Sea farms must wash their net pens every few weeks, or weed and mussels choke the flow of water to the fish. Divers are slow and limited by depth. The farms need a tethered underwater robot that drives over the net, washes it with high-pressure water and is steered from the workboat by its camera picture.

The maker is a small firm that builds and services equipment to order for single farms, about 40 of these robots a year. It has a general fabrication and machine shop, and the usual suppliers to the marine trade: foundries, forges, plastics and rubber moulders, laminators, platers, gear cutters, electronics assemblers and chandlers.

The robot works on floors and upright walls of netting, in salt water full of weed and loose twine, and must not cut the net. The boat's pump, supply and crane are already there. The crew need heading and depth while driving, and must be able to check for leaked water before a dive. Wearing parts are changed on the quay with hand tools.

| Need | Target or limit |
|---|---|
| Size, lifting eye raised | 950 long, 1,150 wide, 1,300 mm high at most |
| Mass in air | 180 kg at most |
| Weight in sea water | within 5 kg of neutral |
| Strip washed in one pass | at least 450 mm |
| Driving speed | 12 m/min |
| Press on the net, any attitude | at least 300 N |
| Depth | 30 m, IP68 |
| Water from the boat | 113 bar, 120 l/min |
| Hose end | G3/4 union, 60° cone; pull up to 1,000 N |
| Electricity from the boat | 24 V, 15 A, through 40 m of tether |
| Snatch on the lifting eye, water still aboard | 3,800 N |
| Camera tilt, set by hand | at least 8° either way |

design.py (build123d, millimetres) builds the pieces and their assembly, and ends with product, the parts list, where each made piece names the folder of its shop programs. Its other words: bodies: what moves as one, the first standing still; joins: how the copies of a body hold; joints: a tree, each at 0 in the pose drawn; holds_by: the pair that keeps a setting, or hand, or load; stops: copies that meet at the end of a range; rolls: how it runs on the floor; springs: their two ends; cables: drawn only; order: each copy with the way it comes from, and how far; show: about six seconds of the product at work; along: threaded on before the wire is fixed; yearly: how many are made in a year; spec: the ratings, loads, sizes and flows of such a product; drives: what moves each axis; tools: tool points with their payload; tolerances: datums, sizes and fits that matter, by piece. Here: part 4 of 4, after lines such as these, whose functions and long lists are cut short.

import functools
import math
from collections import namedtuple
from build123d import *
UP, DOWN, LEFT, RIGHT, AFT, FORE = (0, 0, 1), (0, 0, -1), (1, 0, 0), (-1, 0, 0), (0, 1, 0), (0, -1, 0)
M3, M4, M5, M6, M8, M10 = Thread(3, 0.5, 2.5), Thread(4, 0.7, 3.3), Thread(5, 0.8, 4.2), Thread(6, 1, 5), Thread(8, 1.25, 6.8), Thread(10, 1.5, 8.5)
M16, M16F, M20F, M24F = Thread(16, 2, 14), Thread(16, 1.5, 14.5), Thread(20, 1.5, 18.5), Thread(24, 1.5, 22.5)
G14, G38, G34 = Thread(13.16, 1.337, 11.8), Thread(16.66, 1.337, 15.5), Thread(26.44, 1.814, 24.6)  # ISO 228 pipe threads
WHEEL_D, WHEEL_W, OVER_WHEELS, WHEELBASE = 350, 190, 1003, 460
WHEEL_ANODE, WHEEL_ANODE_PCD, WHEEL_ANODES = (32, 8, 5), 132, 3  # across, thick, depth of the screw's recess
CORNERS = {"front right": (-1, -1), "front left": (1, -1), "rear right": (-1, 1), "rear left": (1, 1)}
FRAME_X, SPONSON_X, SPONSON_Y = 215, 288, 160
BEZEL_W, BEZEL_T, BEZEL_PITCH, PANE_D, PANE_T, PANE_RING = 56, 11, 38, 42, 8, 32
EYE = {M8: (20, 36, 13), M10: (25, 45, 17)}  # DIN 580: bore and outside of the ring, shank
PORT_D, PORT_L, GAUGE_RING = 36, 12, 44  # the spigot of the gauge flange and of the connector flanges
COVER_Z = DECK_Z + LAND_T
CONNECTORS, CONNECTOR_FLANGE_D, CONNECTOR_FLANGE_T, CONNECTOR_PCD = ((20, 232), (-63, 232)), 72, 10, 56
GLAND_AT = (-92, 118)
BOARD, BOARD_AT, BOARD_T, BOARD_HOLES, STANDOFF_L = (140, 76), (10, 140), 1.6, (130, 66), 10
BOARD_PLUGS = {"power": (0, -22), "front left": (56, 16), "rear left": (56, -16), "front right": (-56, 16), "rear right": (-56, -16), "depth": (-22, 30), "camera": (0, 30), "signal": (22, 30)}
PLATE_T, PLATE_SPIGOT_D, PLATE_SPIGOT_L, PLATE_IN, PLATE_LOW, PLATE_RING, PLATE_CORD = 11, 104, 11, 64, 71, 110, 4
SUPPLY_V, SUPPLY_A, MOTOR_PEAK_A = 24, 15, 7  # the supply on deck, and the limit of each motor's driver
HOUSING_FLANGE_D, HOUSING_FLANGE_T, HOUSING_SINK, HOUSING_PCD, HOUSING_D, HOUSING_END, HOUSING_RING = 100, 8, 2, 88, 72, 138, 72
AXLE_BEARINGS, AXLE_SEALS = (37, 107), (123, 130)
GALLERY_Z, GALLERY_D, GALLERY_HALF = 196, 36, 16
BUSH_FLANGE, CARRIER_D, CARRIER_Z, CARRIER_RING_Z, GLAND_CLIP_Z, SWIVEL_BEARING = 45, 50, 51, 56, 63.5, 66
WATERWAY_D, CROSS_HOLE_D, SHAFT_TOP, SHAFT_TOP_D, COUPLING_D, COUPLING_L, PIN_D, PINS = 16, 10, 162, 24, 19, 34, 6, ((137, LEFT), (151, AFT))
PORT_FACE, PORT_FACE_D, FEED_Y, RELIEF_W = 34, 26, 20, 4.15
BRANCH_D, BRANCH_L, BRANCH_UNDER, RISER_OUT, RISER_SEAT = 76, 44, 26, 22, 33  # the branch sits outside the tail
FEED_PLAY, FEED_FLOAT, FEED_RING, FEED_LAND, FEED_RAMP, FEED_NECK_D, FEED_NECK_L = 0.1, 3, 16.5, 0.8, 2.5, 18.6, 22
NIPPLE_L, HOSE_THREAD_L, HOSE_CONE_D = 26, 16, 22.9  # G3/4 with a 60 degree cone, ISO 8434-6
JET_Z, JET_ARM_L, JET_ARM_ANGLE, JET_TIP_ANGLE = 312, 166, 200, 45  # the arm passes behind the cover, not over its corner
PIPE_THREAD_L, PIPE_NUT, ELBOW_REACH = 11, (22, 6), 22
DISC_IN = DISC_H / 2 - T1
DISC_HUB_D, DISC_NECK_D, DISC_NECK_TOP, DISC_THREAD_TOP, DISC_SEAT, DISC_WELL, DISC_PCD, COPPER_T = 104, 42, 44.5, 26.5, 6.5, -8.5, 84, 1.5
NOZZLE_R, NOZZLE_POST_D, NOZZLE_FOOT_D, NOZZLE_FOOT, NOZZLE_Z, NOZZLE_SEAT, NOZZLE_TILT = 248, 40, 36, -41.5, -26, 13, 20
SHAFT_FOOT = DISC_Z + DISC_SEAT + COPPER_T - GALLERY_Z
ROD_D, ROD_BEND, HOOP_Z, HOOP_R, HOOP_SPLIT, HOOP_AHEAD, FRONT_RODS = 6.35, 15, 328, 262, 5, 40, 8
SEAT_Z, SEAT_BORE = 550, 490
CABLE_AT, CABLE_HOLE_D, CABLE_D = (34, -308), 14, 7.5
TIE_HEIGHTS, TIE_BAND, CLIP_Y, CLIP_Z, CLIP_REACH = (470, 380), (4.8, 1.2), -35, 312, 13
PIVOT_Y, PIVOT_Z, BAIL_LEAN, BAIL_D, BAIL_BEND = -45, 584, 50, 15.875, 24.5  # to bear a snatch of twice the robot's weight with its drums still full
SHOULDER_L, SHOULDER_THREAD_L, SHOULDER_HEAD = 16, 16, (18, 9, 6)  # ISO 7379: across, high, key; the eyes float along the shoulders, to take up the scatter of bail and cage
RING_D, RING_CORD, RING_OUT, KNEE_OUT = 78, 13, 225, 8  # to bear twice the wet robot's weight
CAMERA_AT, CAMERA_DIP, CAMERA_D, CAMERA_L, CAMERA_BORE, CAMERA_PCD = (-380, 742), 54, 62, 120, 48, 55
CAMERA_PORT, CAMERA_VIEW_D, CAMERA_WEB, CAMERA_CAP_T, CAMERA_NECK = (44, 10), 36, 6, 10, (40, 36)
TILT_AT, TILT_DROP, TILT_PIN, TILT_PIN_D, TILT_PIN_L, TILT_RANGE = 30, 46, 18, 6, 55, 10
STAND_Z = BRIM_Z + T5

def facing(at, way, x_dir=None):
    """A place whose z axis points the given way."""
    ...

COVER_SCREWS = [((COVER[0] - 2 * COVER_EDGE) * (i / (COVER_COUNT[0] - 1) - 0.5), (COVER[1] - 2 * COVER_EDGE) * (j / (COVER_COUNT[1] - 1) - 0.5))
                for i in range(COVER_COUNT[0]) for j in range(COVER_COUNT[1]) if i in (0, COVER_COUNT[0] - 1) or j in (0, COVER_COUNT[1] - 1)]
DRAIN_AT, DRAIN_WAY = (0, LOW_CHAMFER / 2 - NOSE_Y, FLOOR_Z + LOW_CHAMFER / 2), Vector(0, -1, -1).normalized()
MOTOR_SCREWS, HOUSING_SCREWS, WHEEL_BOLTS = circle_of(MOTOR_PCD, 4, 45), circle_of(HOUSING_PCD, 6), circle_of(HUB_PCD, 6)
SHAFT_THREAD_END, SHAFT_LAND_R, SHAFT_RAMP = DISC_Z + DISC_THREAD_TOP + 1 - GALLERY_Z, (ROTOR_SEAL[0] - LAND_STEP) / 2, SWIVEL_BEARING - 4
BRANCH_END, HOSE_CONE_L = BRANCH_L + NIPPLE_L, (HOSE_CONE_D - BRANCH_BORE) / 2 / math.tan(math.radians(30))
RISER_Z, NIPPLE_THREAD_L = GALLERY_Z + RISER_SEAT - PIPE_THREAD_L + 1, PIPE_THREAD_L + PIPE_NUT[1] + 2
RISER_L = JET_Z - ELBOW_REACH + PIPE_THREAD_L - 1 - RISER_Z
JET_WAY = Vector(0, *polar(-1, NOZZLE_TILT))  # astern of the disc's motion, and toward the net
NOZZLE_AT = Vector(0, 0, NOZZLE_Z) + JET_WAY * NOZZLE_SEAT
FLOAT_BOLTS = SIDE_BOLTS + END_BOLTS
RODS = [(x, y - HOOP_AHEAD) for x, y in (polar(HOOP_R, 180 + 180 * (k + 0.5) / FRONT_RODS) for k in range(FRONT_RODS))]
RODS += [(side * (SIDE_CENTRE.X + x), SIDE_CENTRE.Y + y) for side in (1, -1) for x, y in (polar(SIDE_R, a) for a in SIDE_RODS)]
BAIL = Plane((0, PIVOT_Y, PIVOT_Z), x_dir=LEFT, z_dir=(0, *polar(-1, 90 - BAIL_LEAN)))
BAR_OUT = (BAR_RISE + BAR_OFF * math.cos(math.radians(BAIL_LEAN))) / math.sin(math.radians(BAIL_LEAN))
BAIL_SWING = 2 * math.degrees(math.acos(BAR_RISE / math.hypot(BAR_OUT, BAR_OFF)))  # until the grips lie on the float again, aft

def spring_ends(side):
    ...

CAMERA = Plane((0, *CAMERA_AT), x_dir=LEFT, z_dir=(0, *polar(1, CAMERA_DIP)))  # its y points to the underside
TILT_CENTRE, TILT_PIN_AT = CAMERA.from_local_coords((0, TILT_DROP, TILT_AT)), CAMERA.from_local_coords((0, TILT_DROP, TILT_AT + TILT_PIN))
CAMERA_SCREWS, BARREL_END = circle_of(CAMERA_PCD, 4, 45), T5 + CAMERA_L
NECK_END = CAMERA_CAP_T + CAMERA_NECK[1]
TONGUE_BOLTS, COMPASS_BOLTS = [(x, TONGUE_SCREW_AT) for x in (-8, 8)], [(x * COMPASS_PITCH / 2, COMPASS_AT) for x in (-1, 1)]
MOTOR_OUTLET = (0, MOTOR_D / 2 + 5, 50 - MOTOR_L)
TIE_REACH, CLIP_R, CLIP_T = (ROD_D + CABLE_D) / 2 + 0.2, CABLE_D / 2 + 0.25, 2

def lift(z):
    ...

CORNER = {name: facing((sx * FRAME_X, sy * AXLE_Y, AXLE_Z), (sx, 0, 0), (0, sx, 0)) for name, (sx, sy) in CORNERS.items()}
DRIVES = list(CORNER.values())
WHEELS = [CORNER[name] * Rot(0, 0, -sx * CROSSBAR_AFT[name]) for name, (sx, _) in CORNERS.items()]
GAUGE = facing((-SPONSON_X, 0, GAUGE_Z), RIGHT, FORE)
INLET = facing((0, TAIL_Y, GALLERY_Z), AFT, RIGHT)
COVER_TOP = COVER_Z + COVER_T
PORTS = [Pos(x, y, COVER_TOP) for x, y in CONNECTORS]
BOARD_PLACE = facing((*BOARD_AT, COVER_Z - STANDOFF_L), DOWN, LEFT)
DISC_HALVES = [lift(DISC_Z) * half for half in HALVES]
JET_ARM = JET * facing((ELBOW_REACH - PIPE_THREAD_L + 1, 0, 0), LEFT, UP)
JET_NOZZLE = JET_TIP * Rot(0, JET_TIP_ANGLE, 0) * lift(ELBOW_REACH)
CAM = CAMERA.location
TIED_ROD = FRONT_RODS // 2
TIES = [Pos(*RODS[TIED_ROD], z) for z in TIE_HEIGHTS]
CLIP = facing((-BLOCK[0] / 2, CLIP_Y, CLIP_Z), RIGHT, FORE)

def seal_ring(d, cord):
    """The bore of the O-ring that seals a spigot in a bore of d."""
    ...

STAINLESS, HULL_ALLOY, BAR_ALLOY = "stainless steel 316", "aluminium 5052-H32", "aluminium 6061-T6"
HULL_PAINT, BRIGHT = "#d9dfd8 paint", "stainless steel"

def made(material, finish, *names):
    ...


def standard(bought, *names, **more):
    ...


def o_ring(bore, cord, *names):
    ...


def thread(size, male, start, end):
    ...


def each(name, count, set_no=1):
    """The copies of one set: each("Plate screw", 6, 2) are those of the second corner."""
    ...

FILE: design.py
def put(names, way=None, travel=40, **more):
    return {"put": [names] if isinstance(names, str) else names, **({"from": [round(v, 6) for v in way], "travel": travel} if way is not None else {}), **more}


def group(name, *steps):
    return {"group": name, "steps": list(steps)}


def joined(kind, hub, *others):
    return [[other, hub, kind] for other in others]


def spot(place, x=0, y=0, z=0):
    return list((place * Pos(x, y, z)).position)


def axis_of(place):
    return place.z_axis.direction


GEARMOTOR = "geared DC motor 24 V 90 W input, 3.6 A, 3300 rpm, planetary 250:1, 40 N m, with thermal cut-out and 1 m lead"
TIP_PORT = [tuple(Vector(0, 0, reach).rotate(Axis.Y, JET_TIP_ANGLE)) for reach in (ELBOW_REACH, ELBOW_REACH - PIPE_THREAD_L - 2)]

PIECES = {
    **made(HULL_ALLOY, HULL_PAINT, "Floor", "Deck", "Bulkhead", "Rear bulkhead", "Keelson", "Front right frame", "Front left frame", "Rear right frame", "Rear left frame", "Cover frame", "Cover land", "Centre block",
           "Inlet pad", "Window pad", "Gauge pad", "Pedestal", "Eye boss", "Drain boss", "Cover", "Side plate A", "Side plate B"),
    **made(BAR_ALLOY, "aluminium", "Axle housing", "Wheel hub", "Connector flange", "Gauge flange", "Gauge cap", "Bail bar", "Saddle", "Camera barrel", "Camera cap", "Port bezel"),
    **made("aluminium 6063-T6", HULL_PAINT, "Well", "Tunnel"),
    **made(BAR_ALLOY, "#3a3f40 paint", "Bezel"),
    **made("steel C45", "blackened steel", "Drive dog"),
    **made(STAINLESS, BRIGHT, "Grab bar", "Axle", "Hub washer", "Skid", "Drum", "Drum inner end", "Drum outer end", "Nut ring", "Crossbar", "Swivel housing", "Swivel shaft", "Propeller shaft", "Feed pipe", "Branch", "Riser", "Jet arm",
           "Disc hub", "Spoke", "Nozzle post", "Lower dish", "Upper dish", "Mast flange", "Mast tube", "Mast rib", "Propeller", "Ring seat", "Post", "Gusset", "Front hoop", "Side hoop", "Lintel", "Front rail", "Side rail",
           "Cage rod", "Short rod", "Pivot lug", "Lug bracket", "Float sleeve", "Bail arm", "Bail eye", "Bail lug", "Stand base", "Stand tube", "Yoke plate", "Yoke cheek", "Guard hoop", "Guard bow", "Guard bar", "Compass tongue"),
    **made("stainless steel 304", BRIGHT, "Bail spring"),
    **made("phosphor bronze", "bronze", "Seal bush", "Seal carrier"),
    **made("acetal (POM)", "black plastic", "Mast bush", "Bail grip"),
    **made("acrylic", "clear", "Pane", "Camera port"),
    **made("rubber NR", "black rubber", "Tread"),
    **made("HDPE", "white plastic", "Float", "Float brim", "Float plug"),
    **made("foam", "#e6d9a8 plastic", "Wheel core", "Disc core"),  # rigid closed-cell PVC foam of 150 kg/m3, as sold for use at depth
    **made("FR4", "green plastic", "Junction board"),
    # Screws are A4-70. Those that turn or shake, and the disc on its shaft (100 N m), are set with thread locker; pipe threads with sealant; the hubs' bores and the swivel's collar with jointing paste.
    # The collar's screws are set to 9 N m, and the propeller's nut to 70.
    **standard("ISO4762 M3x6", "Board screw"), **standard("ISO4762 M3x10", "Port screw"), **standard("ISO4762 M3x16", "Cap screw"),
    **standard("ISO4762 M4x10", "Tongue screw"), **standard("ISO4762 M4x20", "Clamp screw"),
    **standard("ISO4026 M5x6", "Dog screw"), **standard("ISO4762 M5x12", "Clip screw", "Wheel anode screw"), **standard("ISO4762 M5x16", "Connector screw", "Housing screw"), **standard("ISO4762 M5x20", "Bezel screw", "Gauge screw"), **standard("ISO4762 M5x25", "Motor screw"),
    **standard("ISO4762 M6x16", "Skid screw", "Post screw", "Post anode screw"), **standard("ISO4762 M6x20", "Anode screw", "Plate screw", "Collar screw", "Bar screw"), **standard("ISO4762 M6x35", "Cover screw"), **standard("ISO4762 M6x55", "Branch screw"),
    **standard("ISO4762 M8x25", "Mast screw"), **standard("ISO7380 M6x10", "Dish screw"),
    **standard("ISO4017 M8x25", "Wheel bolt"), **standard("ISO4017 M8x30", "Float bolt"), **standard("ISO4017 M8x35", "Stand bolt"), **standard("ISO4017 M8x65", "Tilt bolt"), **standard("ISO4017 M10x25", "Hub bolt"),
    **standard("ISO4035 M10", "Pivot nut"), **standard("ISO7040 M6", "Post anode nut"), **standard("ISO7040 M8", "Float nut", "Tilt nut"), **standard("DIN1587 M16", "Propeller nut"),
    **standard("ISO7089 M8", "Float washer", "Wheel washer"), **standard("wedge-lock washer pair DIN 25201 M10", "Hub lock washer"), **standard("wedge-lock washer pair DIN 25201 M16", "Propeller washer"),
    **standard("copper sealing washer DIN 7603 16x22x1.5", "Sealing washer", material="copper", finish="copper"),
    **standard("ISO2338 6x24", "Coupling pin"), **standard("slotted spring pin ISO 8752 6x55", "Tilt pin"), **standard("slotted spring pin ISO 8752 4x30", "Grip pin"), **standard("slotted spring pin ISO 8752 5x16", "Swivel dowel"),
    **standard("parallel key DIN 6885 8x7x28", "Axle key"), **standard("parallel key DIN 6885 6x6x40", "Propeller key"),
    **standard("circlip DIN 471 30x1.5", "Axle circlip", material="stainless spring steel 301", flexible=True), **standard("circlip DIN 472 52x2", "Gland circlip", "Swivel circlip", material="stainless spring steel 301", flexible=True),
    **standard("ball bearing 6006-2RS 30x55x13", "Axle bearing outer", "Axle bearing inner", material="stainless steel 420"), **standard("BEARING 6205", "Rotor bearing outer", "Rotor bearing inner", material="stainless steel 420"),
    **standard("shaft seal 30x62x7 NBR, 5 bar", "Axle seal", material="rubber NBR", finish="black rubber"), **standard("shaft seal 25x52x7 NBR, 5 bar", "Swivel seal", material="rubber NBR", finish="black rubber"),
    **standard("shaft seal 30x42x7 NBR, 5 bar", "Guard seal", material="rubber NBR", finish="black rubber"),
    **standard("spring-energised rotary seal 30x40x8, carbon-filled PTFE, for water at 200 bar and 1 m/s", "Pressure seal", material="PTFE", finish="black plastic", flexible=True),
    **o_ring(PANE_RING, 3, "Pane ring"), **o_ring(GAUGE_RING, 3, "Gauge ring"), **o_ring(PLATE_RING, PLATE_CORD, "Plate ring"), **o_ring(HOUSING_RING, 2, "Housing ring"), **o_ring(seal_ring(PORT_D, 2), 2, "Port ring"),
    **o_ring(seal_ring(CARRIER_D, 2), 2, "Carrier ring"), **o_ring(FEED_RING, 2, "Feed ring"),  # the feed rings are of 90 Shore
    **o_ring(seal_ring(CAMERA_PORT[0], 2), 2, "Port seal"), **o_ring(seal_ring(CAMERA_BORE, 2), 2, "Cap seal"),
    **standard("O-ring 250x4 NBR", "Cover ring", material="rubber NBR", finish="black rubber"),
    **standard("eye bolt DIN 580 M10", "Eye bolt", threads=[thread(M10, True, 0, -EYE[M10][2])]), **standard("eye bolt M8x30", "Spring eye", threads=[thread(M8, True, 0, -30)]),
    **standard("shoulder screw ISO 7379 12x16 M10", "Pivot screw", threads=[thread(M10, True, 0, -SHOULDER_THREAD_L)]), **standard("welded round ring 13x65", "Bail ring"),
    **standard("sealing plug DIN 908 G1/4", "Drain plug", "Post plug", threads=[thread(G14, True, 0, -12)]),
    **standard("jet nozzle G1/4, ceramic orifice 3.0", "Nozzle", threads=[thread(G14, True, 0, -10)]), **standard("jet nozzle G1/4, ceramic orifice 1.2", "Counter nozzle", threads=[thread(G14, True, 0, -10)]),
    **standard("sealing lock nut G3/8, 250 bar", "Pipe nut", threads=[thread(G38, False, 0, PIPE_NUT[1])]),
    **standard("elbow G3/8, 250 bar", "Elbow", threads=[thread(G38, False, -ELBOW_REACH, PIPE_THREAD_L + 2 - ELBOW_REACH), thread(G38, False, (ELBOW_REACH, 0, 0), (ELBOW_REACH - PIPE_THREAD_L - 2, 0, 0))]),
    **standard("reducing elbow 45 degrees G3/8 x G1/4, 250 bar", "Tip elbow", threads=[thread(G38, False, -ELBOW_REACH, PIPE_THREAD_L + 2 - ELBOW_REACH), thread(G14, False, *TIP_PORT)]),
    **standard("hexagon spacer M6x34", "Disc spacer", threads=[thread(M6, False, DISC_IN, -DISC_IN)]),
    **standard("hexagon standoff M3x10, male and female", "Standoff", threads=[thread(M3, True, 0, -6), thread(M3, False, STANDOFF_L, STANDOFF_L - 7)]),
    **standard("GLAND M16", "Cable gland"), **standard("sleeve grommet 8x14x20", "Grommet", material="rubber EPDM", finish="black rubber"),
    **standard("cable tie 4.8, black", "Cable tie", material="PA6", finish="black plastic"), **standard("P-clip 8 mm for M5", "Cable clip", material="PA6", finish="black plastic"),
    **standard("zinc anode bar 180x26x12", "Anode", material="zinc", finish="zinc"), **standard("zinc anode plate 26x30x6", "Post anode", material="zinc", finish="zinc"),
    **standard("zinc disc anode 32x8", "Wheel anode", material="zinc", finish="zinc"), **standard("blanking plug 38 mm", "Wheel cap", material="LDPE", finish="#b9bec2 plastic"),
    **standard("pressure transmitter 0 to 6 bar, 4 to 20 mA, 24 V, G1/4", "Pressure sensor", grams=120, threads=[thread(G14, True, 0, -12)]),
    # Sockets, gland, sensor, nozzles and lock nuts come with the seal under their hexagon, which is not drawn
    **standard("wet-mate bulkhead socket M20, 8 poles, 24 V 10 A", "Motor socket", grams=130, finish="black plastic", threads=[thread(M20F, True, 0, -18)]),
    **standard("wet-mate bulkhead socket M20, 6 poles, 24 V 5 A", "Signal socket", grams=130, finish="black plastic", threads=[thread(M20F, True, 0, -18)]),
    **standard("wet-mate angle connector M16, 4 poles", "Camera plug", grams=110, threads=[thread(M16F, True, 0, -11)]),
    **standard("wide-angle CCD bullet camera 12 V 2 W", "CCD camera", grams=110, material=BAR_ALLOY, finish="black paint", threads=[thread(M16F, True, 0, -11)]),
    **standard("ball compass 34 mm", "Compass", grams=30, material="PC", finish="black plastic", threads=[thread(M4, False, (x, 0, 0), (x, 0, 8)) for x, _ in COMPASS_BOLTS]),
    **standard(GEARMOTOR, "Gearmotor", grams=3900, material="steel C45", finish="black paint", threads=[thread(M5, False, (x, y, 0), (x, y, -14)) for x, y in MOTOR_SCREWS]),
    **standard(GEARMOTOR, "Gearmotor shaft", grams=80, material="steel C45", finish="steel"),
    **standard("two-part polyurethane foaming resin, closed cells, 200 kg/m3, for 100 m depth", "Float foam", grams=4900, material="resin", finish="#e6d9a8 plastic"),
}
PIECES["Swivel shaft"]["threads"] = [thread(M24F, True, SHAFT_FOOT, SHAFT_THREAD_END)]
PIECES["Disc hub"]["threads"] = [thread(M24F, False, DISC_THREAD_TOP, DISC_SEAT + RELIEF_W)]
for name, length in (("Riser", RISER_L), ("Jet arm", JET_ARM_L)):
    PIECES[name]["threads"] = [thread(G38, True, 0, NIPPLE_THREAD_L), thread(G38, True, length, length - NIPPLE_THREAD_L)]
PIECES["Branch"]["threads"] = [thread(G38, False, (0, RISER_SEAT, RISER_OUT), (0, RISER_SEAT - PIPE_THREAD_L - 2, RISER_OUT)), thread(G34, True, BRANCH_END, BRANCH_END - HOSE_THREAD_L)]

FRAMES = [f"{name.capitalize()} frame-1" for name in CORNERS]
SIDE_PLATES = ["Side plate A-1", "Side plate B-1", "Side plate B-2", "Side plate A-2"]
NUMBERED = list(enumerate(CORNERS, 1))


def wheel_copies(k):
    ones = ("Gearmotor shaft", "Drive dog", "Dog screw", "Axle", "Axle circlip", "Axle key", "Wheel hub", "Hub washer", "Hub lock washer", "Hub bolt",
            "Drum", "Drum inner end", "Nut ring", "Drum outer end", "Wheel cap", "Crossbar", "Wheel core", "Tread")
    return [f"{name}-{k}" for name in ones] + each("Axle bearing inner", 2, k) + each("Wheel washer", 6, k) + each("Wheel bolt", 6, k) + each("Wheel anode", WHEEL_ANODES, k) + each("Wheel anode screw", WHEEL_ANODES, k)


def wheel_joins(k):
    return [*joined("weld", f"Drum-{k}", f"Drum inner end-{k}", f"Drum outer end-{k}", f"Crossbar-{k}"), [f"Nut ring-{k}", f"Drum inner end-{k}", "weld"], [f"Tread-{k}", f"Drum-{k}", "glue"],  # cold-vulcanised
            *joined("press", f"Axle-{k}", *each("Axle bearing inner", 2, k)), *joined("press", f"Axle housing-{k}", *each("Axle bearing outer", 2, k), *each("Axle seal", 2, k)), [f"Axle circlip-{k}", f"Axle-{k}", "snap"],
            [f"Wheel cap-{k}", f"Drum outer end-{k}", "snap"]]


def drive_steps(k):
    """One wheel drive is built on its side plate, and goes into the hull as a unit, while a cord draws its motor's lead to the hatch."""
    out = axis_of(DRIVES[k - 1])
    outer, inner, seals = each("Axle bearing outer", 2, k), each("Axle bearing inner", 2, k), each("Axle seal", 2, k)
    return [group(f"axle {k}", put(f"Axle housing-{k}"), put([outer[0], inner[0]], -out, 50), put(f"Axle-{k}", -out, 180), put([outer[1], inner[1]], out, 80), put(f"Axle circlip-{k}", out, 70), put(seals[0], out, 60), put(seals[1], out, 60)),
            group(f"motor {k}", put([f"Gearmotor-{k}", f"Gearmotor shaft-{k}"]), put(f"Drive dog-{k}", out), put(f"Dog screw-{k}", WHEELS[k - 1].x_axis.direction, 10)),
            group(f"drive {k}", put(SIDE_PLATES[k - 1]), put(f"@motor {k}", -out, 60), put(each("Motor screw", 4, k), out), put(f"Housing ring-{k}", out), put(f"@axle {k}", out),
                  put(each("Housing screw", 6, k), out), put(f"Plate ring-{k}", -out, 200)),
            put(f"@drive {k}", out, 280), put(each("Plate screw", 6, k), out)]


def wheel_steps(k):
    """Drum and hub are bolted together on the bench; the wheel then goes on its axle by the one bolt in its middle."""
    out, wheel = axis_of(WHEELS[k - 1]), WHEELS[k - 1]
    return [group(f"hub {k}", put(f"Wheel hub-{k}"), put(each("Wheel anode", WHEEL_ANODES, k), -out, 70), put(each("Wheel anode screw", WHEEL_ANODES, k), -out, 70)),
            group(f"wheel {k}", put(f"Drum inner end-{k}"), put(f"Nut ring-{k}", out, 20), put(f"Drum-{k}", out), put(f"Crossbar-{k}", wheel.y_axis.direction, 20),
                  put(f"Wheel core-{k}", out, 200), put(f"Drum outer end-{k}", out, 20), put(f"Tread-{k}", in_place="wound"), put(f"@hub {k}", -out, 100), put(each("Wheel washer", 6, k), -out, 70), put(each("Wheel bolt", 6, k), -out, 90)),
            put(f"Axle key-{k}", wheel.x_axis.direction, 15), put(f"@wheel {k}", out, 160), *[put(f"{name}-{k}", out, 140) for name in ("Hub washer", "Hub lock washer", "Hub bolt")], put(f"Wheel cap-{k}", out, 15)]


def board_plug(name):
    return spot(BOARD_PLACE, *BOARD_PLUGS[name], 12)


def lead(d, finish, *points):
    return {"d": d, "finish": finish, "through": [p if isinstance(p[0], str) else ["frame", list(p)] for p in points]}


FRONT_LEAD = ((45, -215, 222), (58, -185, 228), (80, -SPONSON_Y, 228), (105, -105, 215), (90, -57, 205), (85, 57, 215), (66, 100, 228))
REAR_LEAD = ((52, 222, 226), (62, 200, 238), (100, 196, 232), (126, 176, 212), (112, 146, 200), (75, 142, 220))


def motor_lead(k, name):
    """A motor's own lead, which ends in a keyed plug on the board, under the cover. The plugs are not drawn"""
    (sx, sy), start, end = CORNERS[name], spot(DRIVES[k - 1] * lift(-PLATE_SPIGOT_L), *MOTOR_OUTLET), board_plug(name)
    between = FRONT_LEAD if sy < 0 else REAR_LEAD
    return lead(5, "grey rubber", ["frame", start, [-sx, 0, 0]], *[(sx * x, y, z) for x, y, z in between], ["frame", end, list(UP)])


CAMERA_UP, CAMERA_UNDER = CAMERA.z_dir, CAMERA.y_dir
BAIL_UNDER, JET_OUT = BAIL.z_dir, axis_of(JET_ARM)
WATER_BAR, HOSE_PULL = 113, 1000
NOZZLES = [half * Pos(NOZZLE_R, 0) * facing(NOZZLE_AT, JET_WAY) for half in DISC_HALVES]

product = {
    "name": "Underwater fish-net cleaning robot",
    "yearly": 40,
    "pieces": PIECES,
    "bodies": {
        "frame": ["Floor-1"],
        **{f"{name} wheel": wheel_copies(k) for k, name in NUMBERED},
        "rotor": ["Swivel shaft-1", "Propeller shaft-1", *each("Coupling pin", 2), *each("Rotor bearing inner", 2), "Disc hub-1", "Sealing washer-1", *each("Spoke", 2), *each("Nozzle post", 2), *each("Post plug", 2), *each("Nozzle", 2),
                  "Lower dish-1", "Upper dish-1", *each("Disc core", 2), *each("Disc spacer", 4), *each("Dish screw", 12), *each("Skid", 2), *each("Skid screw", 4), "Propeller key-1", "Propeller-1", "Propeller washer-1", "Propeller nut-1"],
        "bail": [*each("Bail arm", 2), "Bail ring-1", *each("Bail eye", 2), *each("Bail lug", 2), "Bail bar-1", *each("Bail grip", 2), *each("Grip pin", 2), *each("Bar screw", 2)],
        "camera": ["Saddle-1", *each("Clamp screw", 2), "Compass tongue-1", "Compass-1", *each("Tongue screw", 4), "Tilt pin-1", "Camera barrel-1", "Camera port-1", "Port seal-1", "Port bezel-1",
                   "Camera cap-1", "Cap seal-1", *each("Port screw", 4), *each("Cap screw", 4), "CCD camera-1", "Camera plug-1"],
    },
    "joins": [  # metal is TIG welded, and the float's HDPE with hot gas; the deck only bears on the two middle bulkheads
        *joined("weld", "Floor-1", "Deck-1", *each("Bulkhead", 3), "Rear bulkhead-1", *each("Keelson", 2), "Well-1", "Gauge pad-1", "Drain boss-1", *FRAMES),
        *joined("weld", "Deck-1", "Bulkhead-1", "Rear bulkhead-1", *each("Keelson", 2), "Cover frame-1", "Cover land-1", "Centre block-1", "Well-1", "Inlet pad-1", "Window pad-1", *each("Pedestal", 2), *each("Eye boss", 4), *FRAMES),
        *joined("weld", "Tunnel-1", "Well-1", "Inlet pad-1"), *joined("weld", "Bulkhead-1", *FRAMES[:2]), *joined("weld", "Rear bulkhead-1", *FRAMES[2:], *each("Keelson", 2)),
        *joined("weld", "Grab bar-1", *each("Eye bolt", 2, 1)), *joined("weld", "Grab bar-2", *each("Eye bolt", 2, 2)),
        *[join for k, _ in NUMBERED for join in wheel_joins(k)],
        *joined("press", "Swivel housing-1", *each("Swivel seal", 2)), *joined("snap", "Swivel housing-1", *each("Gland circlip", 2), *each("Swivel circlip", 2)),
        *joined("press", "Swivel shaft-1", *each("Rotor bearing inner", 2), *each("Coupling pin", 2)), ["Swivel dowel-1", "Centre block-1", "press"], *[[f"Guard seal-{k}", f"Seal carrier-{k}", "press"] for k in (1, 2)],
        *joined("glue", "Lower dish-1", *each("Disc core", 2)), *joined("glue", "Upper dish-1", *each("Disc core", 2)),  # epoxy, which also fills the rim's seam
        *joined("weld", "Float-1", "Float brim-1", *each("Float plug", 2)),
        *joined("weld", "Spoke-1", "Disc hub-1", "Nozzle post-1"), *joined("weld", "Spoke-2", "Disc hub-1", "Nozzle post-2"),
        *joined("weld", "Mast flange-1", "Mast tube-1", *each("Mast rib", 4)), *joined("weld", "Mast tube-1", *each("Mast rib", 4)), ["Mast bush-1", "Mast tube-1", "snap"],
        *joined("weld", "Ring seat-1", *each("Post", 2), *each("Gusset", 4), "Front hoop-1", *each("Side hoop", 2), *each("Cage rod", len(RODS)), "Lintel-2", "Front rail-1", *each("Side rail", 2), *each("Pivot lug", 2)),
        *[join for k in (1, 2) for join in joined("weld", f"Lug bracket-{k}", "Ring seat-1", f"Post-{k}", f"Pivot lug-{k}")], *joined("tie", f"Cage rod-{TIED_ROD + 1}", *each("Cable tie", 2)),
        *joined("weld", "Post-1", *each("Gusset", 2, 1)), *joined("weld", "Post-2", *each("Gusset", 2, 2)), *joined("weld", "Front hoop-1", *each("Cage rod", FRONT_RODS)),
        *[join for k in (1, 2) for join in joined("weld", f"Side hoop-{k}", *each("Cage rod", 2, 4 + k), *each("Lintel", 2), f"Side rail-{k}") + joined("weld", f"Lintel-{k}", *each("Short rod", 2))],
        *[join for k in (1, 2) for join in joined("weld", f"Bail arm-{k}", "Bail ring-1", f"Bail eye-{k}", f"Bail lug-{k}")], *joined("press", "Bail bar-1", *each("Bail grip", 2), *each("Grip pin", 2)),
        *joined("weld", "Stand base-1", "Stand tube-1", *each("Guard hoop", 2)), *joined("weld", "Yoke plate-1", "Stand tube-1", *each("Yoke cheek", 2)), *joined("weld", "Guard bow-1", *each("Guard hoop", 2)), *joined("weld", "Guard bar-1", *each("Guard hoop", 2)),
        ["Tilt pin-1", "Saddle-1", "press"], ["Camera barrel-1", "Saddle-1", "clamp"],
    ],
    "tolerances": {"together": [["Swivel shaft", "Propeller shaft"]]},
    "joints": [
        *[{"name": f"{name} wheel", "type": "hinge", "on": "frame", "moves": f"{name} wheel", "at": spot(CORNER[name], z=AXLE_BEARINGS[1]), "axis": LEFT} for name in CORNERS],
        {"name": "rotor", "type": "hinge", "on": "frame", "moves": "rotor", "at": [0, 0, GALLERY_Z], "axis": UP, "holds_by": "load"},  # no motor: the jets' recoil turns it at about 380 rpm, 62 N m at stall
        {"name": "bail", "type": "hinge", "on": "frame", "moves": "bail", "at": [0, PIVOT_Y, PIVOT_Z], "axis": RIGHT, "range": [0, BAIL_SWING]},
        {"name": "camera tilt", "type": "hinge", "on": "frame", "moves": "camera", "at": list(TILT_CENTRE), "axis": LEFT, "range": [-TILT_RANGE, TILT_RANGE], "holds_by": ["Yoke cheek-1", "Saddle-1"]},  # the tilt bolt draws both cheeks on to the saddle
    ],
    "stops": [{"joint": "bail", "at": at, "between": ["Bail grip-1", "Float-1"]} for at in (0, BAIL_SWING)] + [{"joint": "camera tilt", "at": at, "between": ["Tilt pin-1", "Yoke cheek-1"]} for at in (-TILT_RANGE, TILT_RANGE)],
    "springs": [{"copy": f"Bail spring-{k}", "from": ["frame", list(spring_ends(side)[0])], "to": ["bail", list(spring_ends(side)[1])]} for k, side in ((1, 1), (2, -1))],
    "drives": [{"joint": f"{name} wheel", "by": [f"Gearmotor-{k}", f"Gearmotor shaft-{k}"], "rated": 40, "peak": 80, "speed": 65.5, "brake": False} for k, name in NUMBERED],
    "rolls": {"along": FORE, "wheels": [[f"{name} wheel", f"Tread-{k}"] for k, name in NUMBERED]},
    "tools": [{"on": "Nozzle-1", "at": spot(NOZZLES[0], z=18), "payload_kg": 0}],
    # Supply (24 V, 15 A) and drivers stand on deck, with the fuses and the stop switch that cuts them. No brakes, no encoders: at rest the drivers short the motors.
    # Four motor rails: a reversing PWM driver and a 7.5 A fuse for each motor -> its own pair of tether cores (40 m of 2.5 mm2, 0.56 ohm) -> motor socket -> junction board -> the motor's lead.
    # A motor has 0.8 ohm, 0.061 N m/A and 0.3 A idle, and its gearhead passes 80%. It is wound for 13.2 rpm at the wheel, which leaves volts in hand for the tether:
    # 40 N m at 10.9 rpm takes 3.6 A at 22.4 V on deck, and all four draw 13.4 A from the supply; 80 N m takes 7 A, at standstill with 9.5 V, and all four draw 11.1 A.
    # A driver holds its motor to 7 A, and after 5 s to 3.6 A, so that a wheel caught in the net harms neither winding nor gearhead. One joystick steers the two of a side.
    # A shunt in their common feed holds the four drivers to 14.5 A together: it shortens their pulses, so that an overload costs speed, not torque, and the supply never folds back.
    # Signal rail: 24 V 0.3 A, fused on its own ahead of that shunt -> signal socket -> junction board: the 4 to 20 mA loop of the pressure sensor, and 12 V for the camera, whose video returns on the same cable.
    "cables": [
        *[motor_lead(k, name) for k, name in NUMBERED],
        lead(8, "black rubber", ["frame", spot(PORTS[0], z=CONNECTOR_FLANGE_T - 18), list(DOWN)], (20, 222, 252), (14, 186, 238), ["frame", board_plug("power"), list(UP)]),
        lead(5, "black rubber", ["frame", spot(PORTS[1], z=CONNECTOR_FLANGE_T - 18), list(DOWN)], (-45, 205, 256), (-20, 160, 232), (20, 120, 234), ["frame", board_plug("signal"), list(UP)]),
        lead(4, "grey rubber", ["frame", spot(GAUGE, z=-PORT_L - 64), list(LEFT)], (-150, 5, 182), (-112, 25, 150), (-88, 57, 155), (-50, 92, 180), (-18, 104, 228), ["frame", board_plug("depth"), list(UP)]),
        lead(4, "grey rubber", ["camera", spot(CAM, z=BARREL_END - 1), list(CAMERA_UP)], ["camera", spot(CAM, z=BARREL_END + NECK_END - 11), list(CAMERA_UP)]),
        lead(CABLE_D, "black rubber", ["camera", spot(CAM, 20, 0, BARREL_END + NECK_END + 18), list(LEFT)], ["camera", spot(CAM, 46, 8, BARREL_END + 20)], (42, -302, 790), (40, -300, 700), (38, -304, 640),
             ["frame", [*CABLE_AT, STAND_Z + 8], list(DOWN)], ["frame", [*CABLE_AT, SEAT_Z - 8], list(DOWN)], *[["frame", spot(tie, y=TIE_REACH), list(DOWN)] for tie in TIES], (40, -255, 318), (-30, -175, 296), (-88, -105, 297),
             ["frame", spot(CLIP, 0, -CLIP_REACH, CLIP_R + CLIP_T), list(AFT)], (-118, 22, 308), (-128, 72, 362),
             ["frame", [*GLAND_AT, COVER_TOP + 30], list(DOWN)], ["frame", [*GLAND_AT, COVER_Z - 6], list(DOWN)], (-70, 108, 244), (-15, 108, 232), ["frame", board_plug("camera"), list(UP)]),
    ],
    "order": [
        group("deck", put("Deck-1"), put("Cover frame-1", DOWN), put(["Cover land-1", "Centre block-1", *each("Pedestal", 2)], UP), put(["Window pad-1", *each("Eye boss", 2, 1)], FORE), put(["Inlet pad-1", *each("Eye boss", 2, 2)], AFT),
              put("Well-1", DOWN), put("Tunnel-1", AFT, 320)),
        put("Floor-1"), put([*each("Bulkhead", 3), "Rear bulkhead-1"], UP, 220), put(each("Keelson", 2), UP, 100), put("Drain boss-1", DRAIN_WAY, 20), put("Gauge pad-1", RIGHT), put("@deck", UP, 220), put(FRAMES[0::2], RIGHT, 100), put(FRAMES[1::2], LEFT, 100),
        put(each("Eye bolt", 2, 1), FORE), put(each("Eye bolt", 2, 2), AFT), put("Grab bar-1", FORE), put("Grab bar-2", AFT),
        put("Drain plug-1", DRAIN_WAY, 15), put("Anode-1", FORE, 20), put(each("Anode screw", 3), FORE),
        put("Pane ring-1", FORE, 10), put("Pane-1", path=[[0, -5, 0], [0, 0, 120]]), put("Bezel-1", path=[[0, -12, 0], [0, 0, 130]]), put(each("Bezel screw", 4), FORE, 50),
        group("gauge", put("Gauge flange-1"), put("Pressure sensor-1", LEFT, 20), put("Gauge cap-1", RIGHT, 15)), put("Gauge ring-1", RIGHT, 10), put("@gauge", RIGHT, 90), put(each("Gauge screw", 6), RIGHT),
        *[group(f"carrier {k}", put(f"Seal carrier-{k}"), put(f"Guard seal-{k}", way, 15), put(f"Carrier ring-{k}", way, 15)) for k, way in ((1, DOWN), (2, UP))],
        group("swivel", put("Swivel housing-1"), put("Swivel shaft-1", UP, 290),
              *[step for k, way in ((1, UP), (2, DOWN)) for step in (put(f"Pressure seal-{k}", way, 160), put(f"Seal bush-{k}", way, 150), put(f"@carrier {k}", way, 120), put(f"Gland circlip-{k}", way, 110),
                                                                     put([f"Rotor bearing outer-{k}", f"Rotor bearing inner-{k}"], way, 100), put(f"Swivel circlip-{k}", way, 90), put(f"Swivel seal-{k}", way, 90))],
              put("Propeller shaft-1", UP), *[put(f"Coupling pin-{k}", way) for k, (_, way) in enumerate(PINS, 1)]),
        put("Swivel dowel-1", UP, 25), put("@swivel", UP, 310), put(each("Collar screw", 6), UP),
        group("feed", put("Feed pipe-1"), put("Feed ring-1", FORE, 15), put("Feed ring-2", AFT, 15)), put("@feed", AFT, 380), put("Branch-1", AFT, 30), put(each("Branch screw", 4), AFT, 80),
        group("riser", put("Riser-1"), put("Pipe nut-1", DOWN, 20), put("Pipe nut-2", UP, 20)), put("@riser", UP, 20),
        group("jet arm", put("Jet arm-1"), put("Pipe nut-3", -JET_OUT, 20), put("Pipe nut-4", JET_OUT, 20), put("Tip elbow-1", JET_OUT, 20), put("Counter nozzle-1", axis_of(JET_NOZZLE), 15)),
        put("Elbow-1", UP, 20), put("@jet arm", JET_OUT, 20),
        group("disc", put("Disc hub-1"), put("Spoke-1", LEFT, 15), put("Spoke-2", RIGHT, 15), put("Nozzle post-1", LEFT, 15), put("Nozzle post-2", RIGHT, 15), put(each("Post plug", 2), UP, 15),
              put("Lower dish-1", DOWN, 50), put(each("Dish screw", 4, 3), DOWN, 15), put(each("Disc spacer", 4), UP), put(each("Skid", 2), DOWN), put(each("Skid screw", 4), DOWN),
              put(each("Disc core", 2), UP, 70), put("Upper dish-1", UP, 60), put(each("Dish screw", 8), UP, 15), *[put(f"Nozzle-{k}", axis_of(nozzle), 12) for k, nozzle in enumerate(NOZZLES, 1)], put("Sealing washer-1", UP, 50)),
        group("mast", put("Mast flange-1"), put("Mast tube-1", UP), put(each("Mast rib", 4), UP, 260), put("Mast bush-1", UP)), put("@mast", UP, 380), put(each("Mast screw", 4), UP),
        *[step for k, _ in NUMBERED for step in drive_steps(k)],
        *[group(f"connector {k}", put(f"Connector flange-{k}"), put(f"Port ring-{k}", DOWN, 15), put(f"{name} socket-1", UP, 25)) for k, name in ((1, "Motor"), (2, "Signal"))],

        group("cover", put("Cover-1"), put("@connector 1", UP), put("@connector 2", UP), put(each("Connector screw", 12), UP), put("Cable gland-1", UP, 15), put(each("Standoff", 4), DOWN, 15),
              put("Junction board-1", DOWN, 15), put(each("Board screw", 4), DOWN, 15), put("Cover ring-1", DOWN, 30)),
        put("@cover", UP, 80), put(each("Cover screw", len(COVER_SCREWS)), UP),
        group("cage", put("Ring seat-1"), put(each("Post", 2), DOWN), put(each("Gusset", 4), DOWN), put(each("Pivot lug", 2), DOWN, 60), put(each("Lug bracket", 2), DOWN), put(["Front rail-1", *each("Side rail", 2), "Lintel-2"], DOWN),
              put(each("Cage rod", len(RODS)) + each("Short rod", 2), DOWN), put("Lintel-1", DOWN), put(["Front hoop-1", *each("Side hoop", 2)], DOWN, 240)),
        put("@cage", UP, 420), put(each("Post screw", 2, 1) + each("Post screw", 2, 4), AFT, 20), put(each("Post screw", 2, 2) + each("Post screw", 2, 3), FORE, 20),
        put(each("Post anode", 2), FORE, 10), put(each("Post anode screw", 2), FORE, 20), *[put(f"Post anode nut-{k}", path=[[0, 12, 0], [-side * 40, 0, 0]]) for k, side in ((1, 1), (2, -1))],
        group("float", put("Float-1"), put("Float foam-1", in_place="poured"), put(each("Float plug", 2), DOWN, 10), put("Float brim-1", DOWN, 20), put(each("Float sleeve", 8), DOWN, 20)), put("@float", UP, 160),
        put("Propeller key-1", LEFT, 15), put("Propeller-1", UP, 230), put("Propeller washer-1", UP), put("Propeller nut-1", UP), put("@disc", DOWN, 60),
        group("saddle", put("Saddle-1"), put("Compass tongue-1", CAMERA_UNDER, 10), put(each("Tongue screw", 2, 1), CAMERA_UNDER, 15), put("Compass-1", -CAMERA_UNDER, 10), put(each("Tongue screw", 2, 2), CAMERA_UNDER, 15)),
        group("stand", put("Stand base-1"), put("Stand tube-1", UP), put("Yoke plate-1", UP), put(each("Yoke cheek", 2), UP), put(each("Guard hoop", 2), UP), put("Guard bow-1", FORE), put("Guard bar-1", FORE),
              put(each("Stand bolt", 2), UP), put("@saddle", path=[[0, 0, 30], [0, -170, 0]]), put("Tilt bolt-1", RIGHT, 100), put("Tilt nut-1", LEFT, 50), put("Tilt pin-1", LEFT, 90)),
        put("@stand", UP, 240), put("Grommet-1", DOWN, 30), put(each("Float washer", 4), UP, 10), put(each("Float bolt", 4) + each("Spring eye", 2), UP), *[put(f"Float nut-{k}", path=[[0, 0, -20], [x / 3, y / 3, 0]]) for k, (x, y) in enumerate(FLOAT_BOLTS, 1)],
        group("camera port", put("Camera port-1"), put("Port seal-1", CAMERA_UP, 10)),
        group("camera cap", put("Camera cap-1"), put("Cap seal-1", -CAMERA_UP, 15), put("CCD camera-1", -CAMERA_UP, 20), put("Camera plug-1", CAMERA_UP, 20)),
        group("camera", put("Camera barrel-1"), put("@camera port", -CAMERA_UP, 20), put("Port bezel-1", -CAMERA_UP, 10), put(each("Port screw", 4), -CAMERA_UP, 15), put("@camera cap", CAMERA_UP, 120), put(each("Cap screw", 4), CAMERA_UP, 20)),
        put("@camera", CAMERA_UP, 160), put(each("Clamp screw", 2), -CAMERA_UNDER, 24),
        put(each("Cable tie", 2), in_place="tied"), put("Cable clip-1", RIGHT, 10), put("Clip screw-1", RIGHT, 20),
        group("bar", put("Bail bar-1"), put("Bail grip-1", LEFT, 160), put("Bail grip-2", RIGHT, 160), put(each("Grip pin", 2), BAIL.y_dir)),
        group("bail", put("Bail ring-1"), put(each("Bail arm", 2), BAIL_UNDER, 20), put(each("Bail eye", 2), BAIL_UNDER, 20), put(each("Bail lug", 2), -BAIL.y_dir, 50), put("@bar", BAIL_UNDER),
              put("Bar screw-1", LEFT, 25), put("Bar screw-2", RIGHT, 25)),
        put("@bail", path=[[0, 60, 60], [0, 0, 300]]), put("Pivot screw-1", LEFT), put("Pivot screw-2", RIGHT), put("Pivot nut-1", RIGHT, 10), put("Pivot nut-2", LEFT, 10), put("Bail spring-1", LEFT), put("Bail spring-2", RIGHT),
        *[step for k, _ in NUMBERED for step in wheel_steps(k)],
    ],
    "show": [
        {"move": {"bail": BAIL_SWING / 2, "camera tilt": -TILT_RANGE}, "seconds": 1},
        {"move": {"bail": 0, "camera tilt": 0, "rotor": 360}, "seconds": 1},
        {"move": {"roll": 600, "rotor": 2160}, "seconds": 3, "steady": True},
        {"move": {"roll": 300, "rotor": 3060}, "seconds": 1.5, "steady": True},
    ],
    "spec": {
        "size": [OVER_WHEELS, None, None], "grams": 151000, "volts": SUPPLY_V, "watts": SUPPLY_V * SUPPLY_A, "ip": 68, "mates": [["Branch-1", "G3/4"]],
        "flows": [{"of": "water", "bar": WATER_BAR, "in": spot(INLET, z=BRANCH_END - HOSE_CONE_L - 1), "out": spot(nozzle, z=16), "bore": 2.8} for nozzle in NOZZLES],
        "loads": [{"on": "Propeller-1", "newtons": 730, "way": DOWN}, {"in": "Feed pipe-1", "bar": WATER_BAR}, {"in": "Spoke-1", "bar": WATER_BAR}, {"joint": "rotor", "newton_metres": 65},
                  {"in": "Branch-1", "bar": WATER_BAR}, {"on": "Branch-1", "newtons": HOSE_PULL, "way": AFT},
                  {"on": "Bail ring-1", "newtons": 3800, "way": list(BAIL.y_dir), "at": spot(BAIL.location, y=BAR_OUT + RING_OUT + (RING_D - RING_CORD) / 2)}],  # a snatch of the rope: twice the robot's weight with its drums still full
    },
}
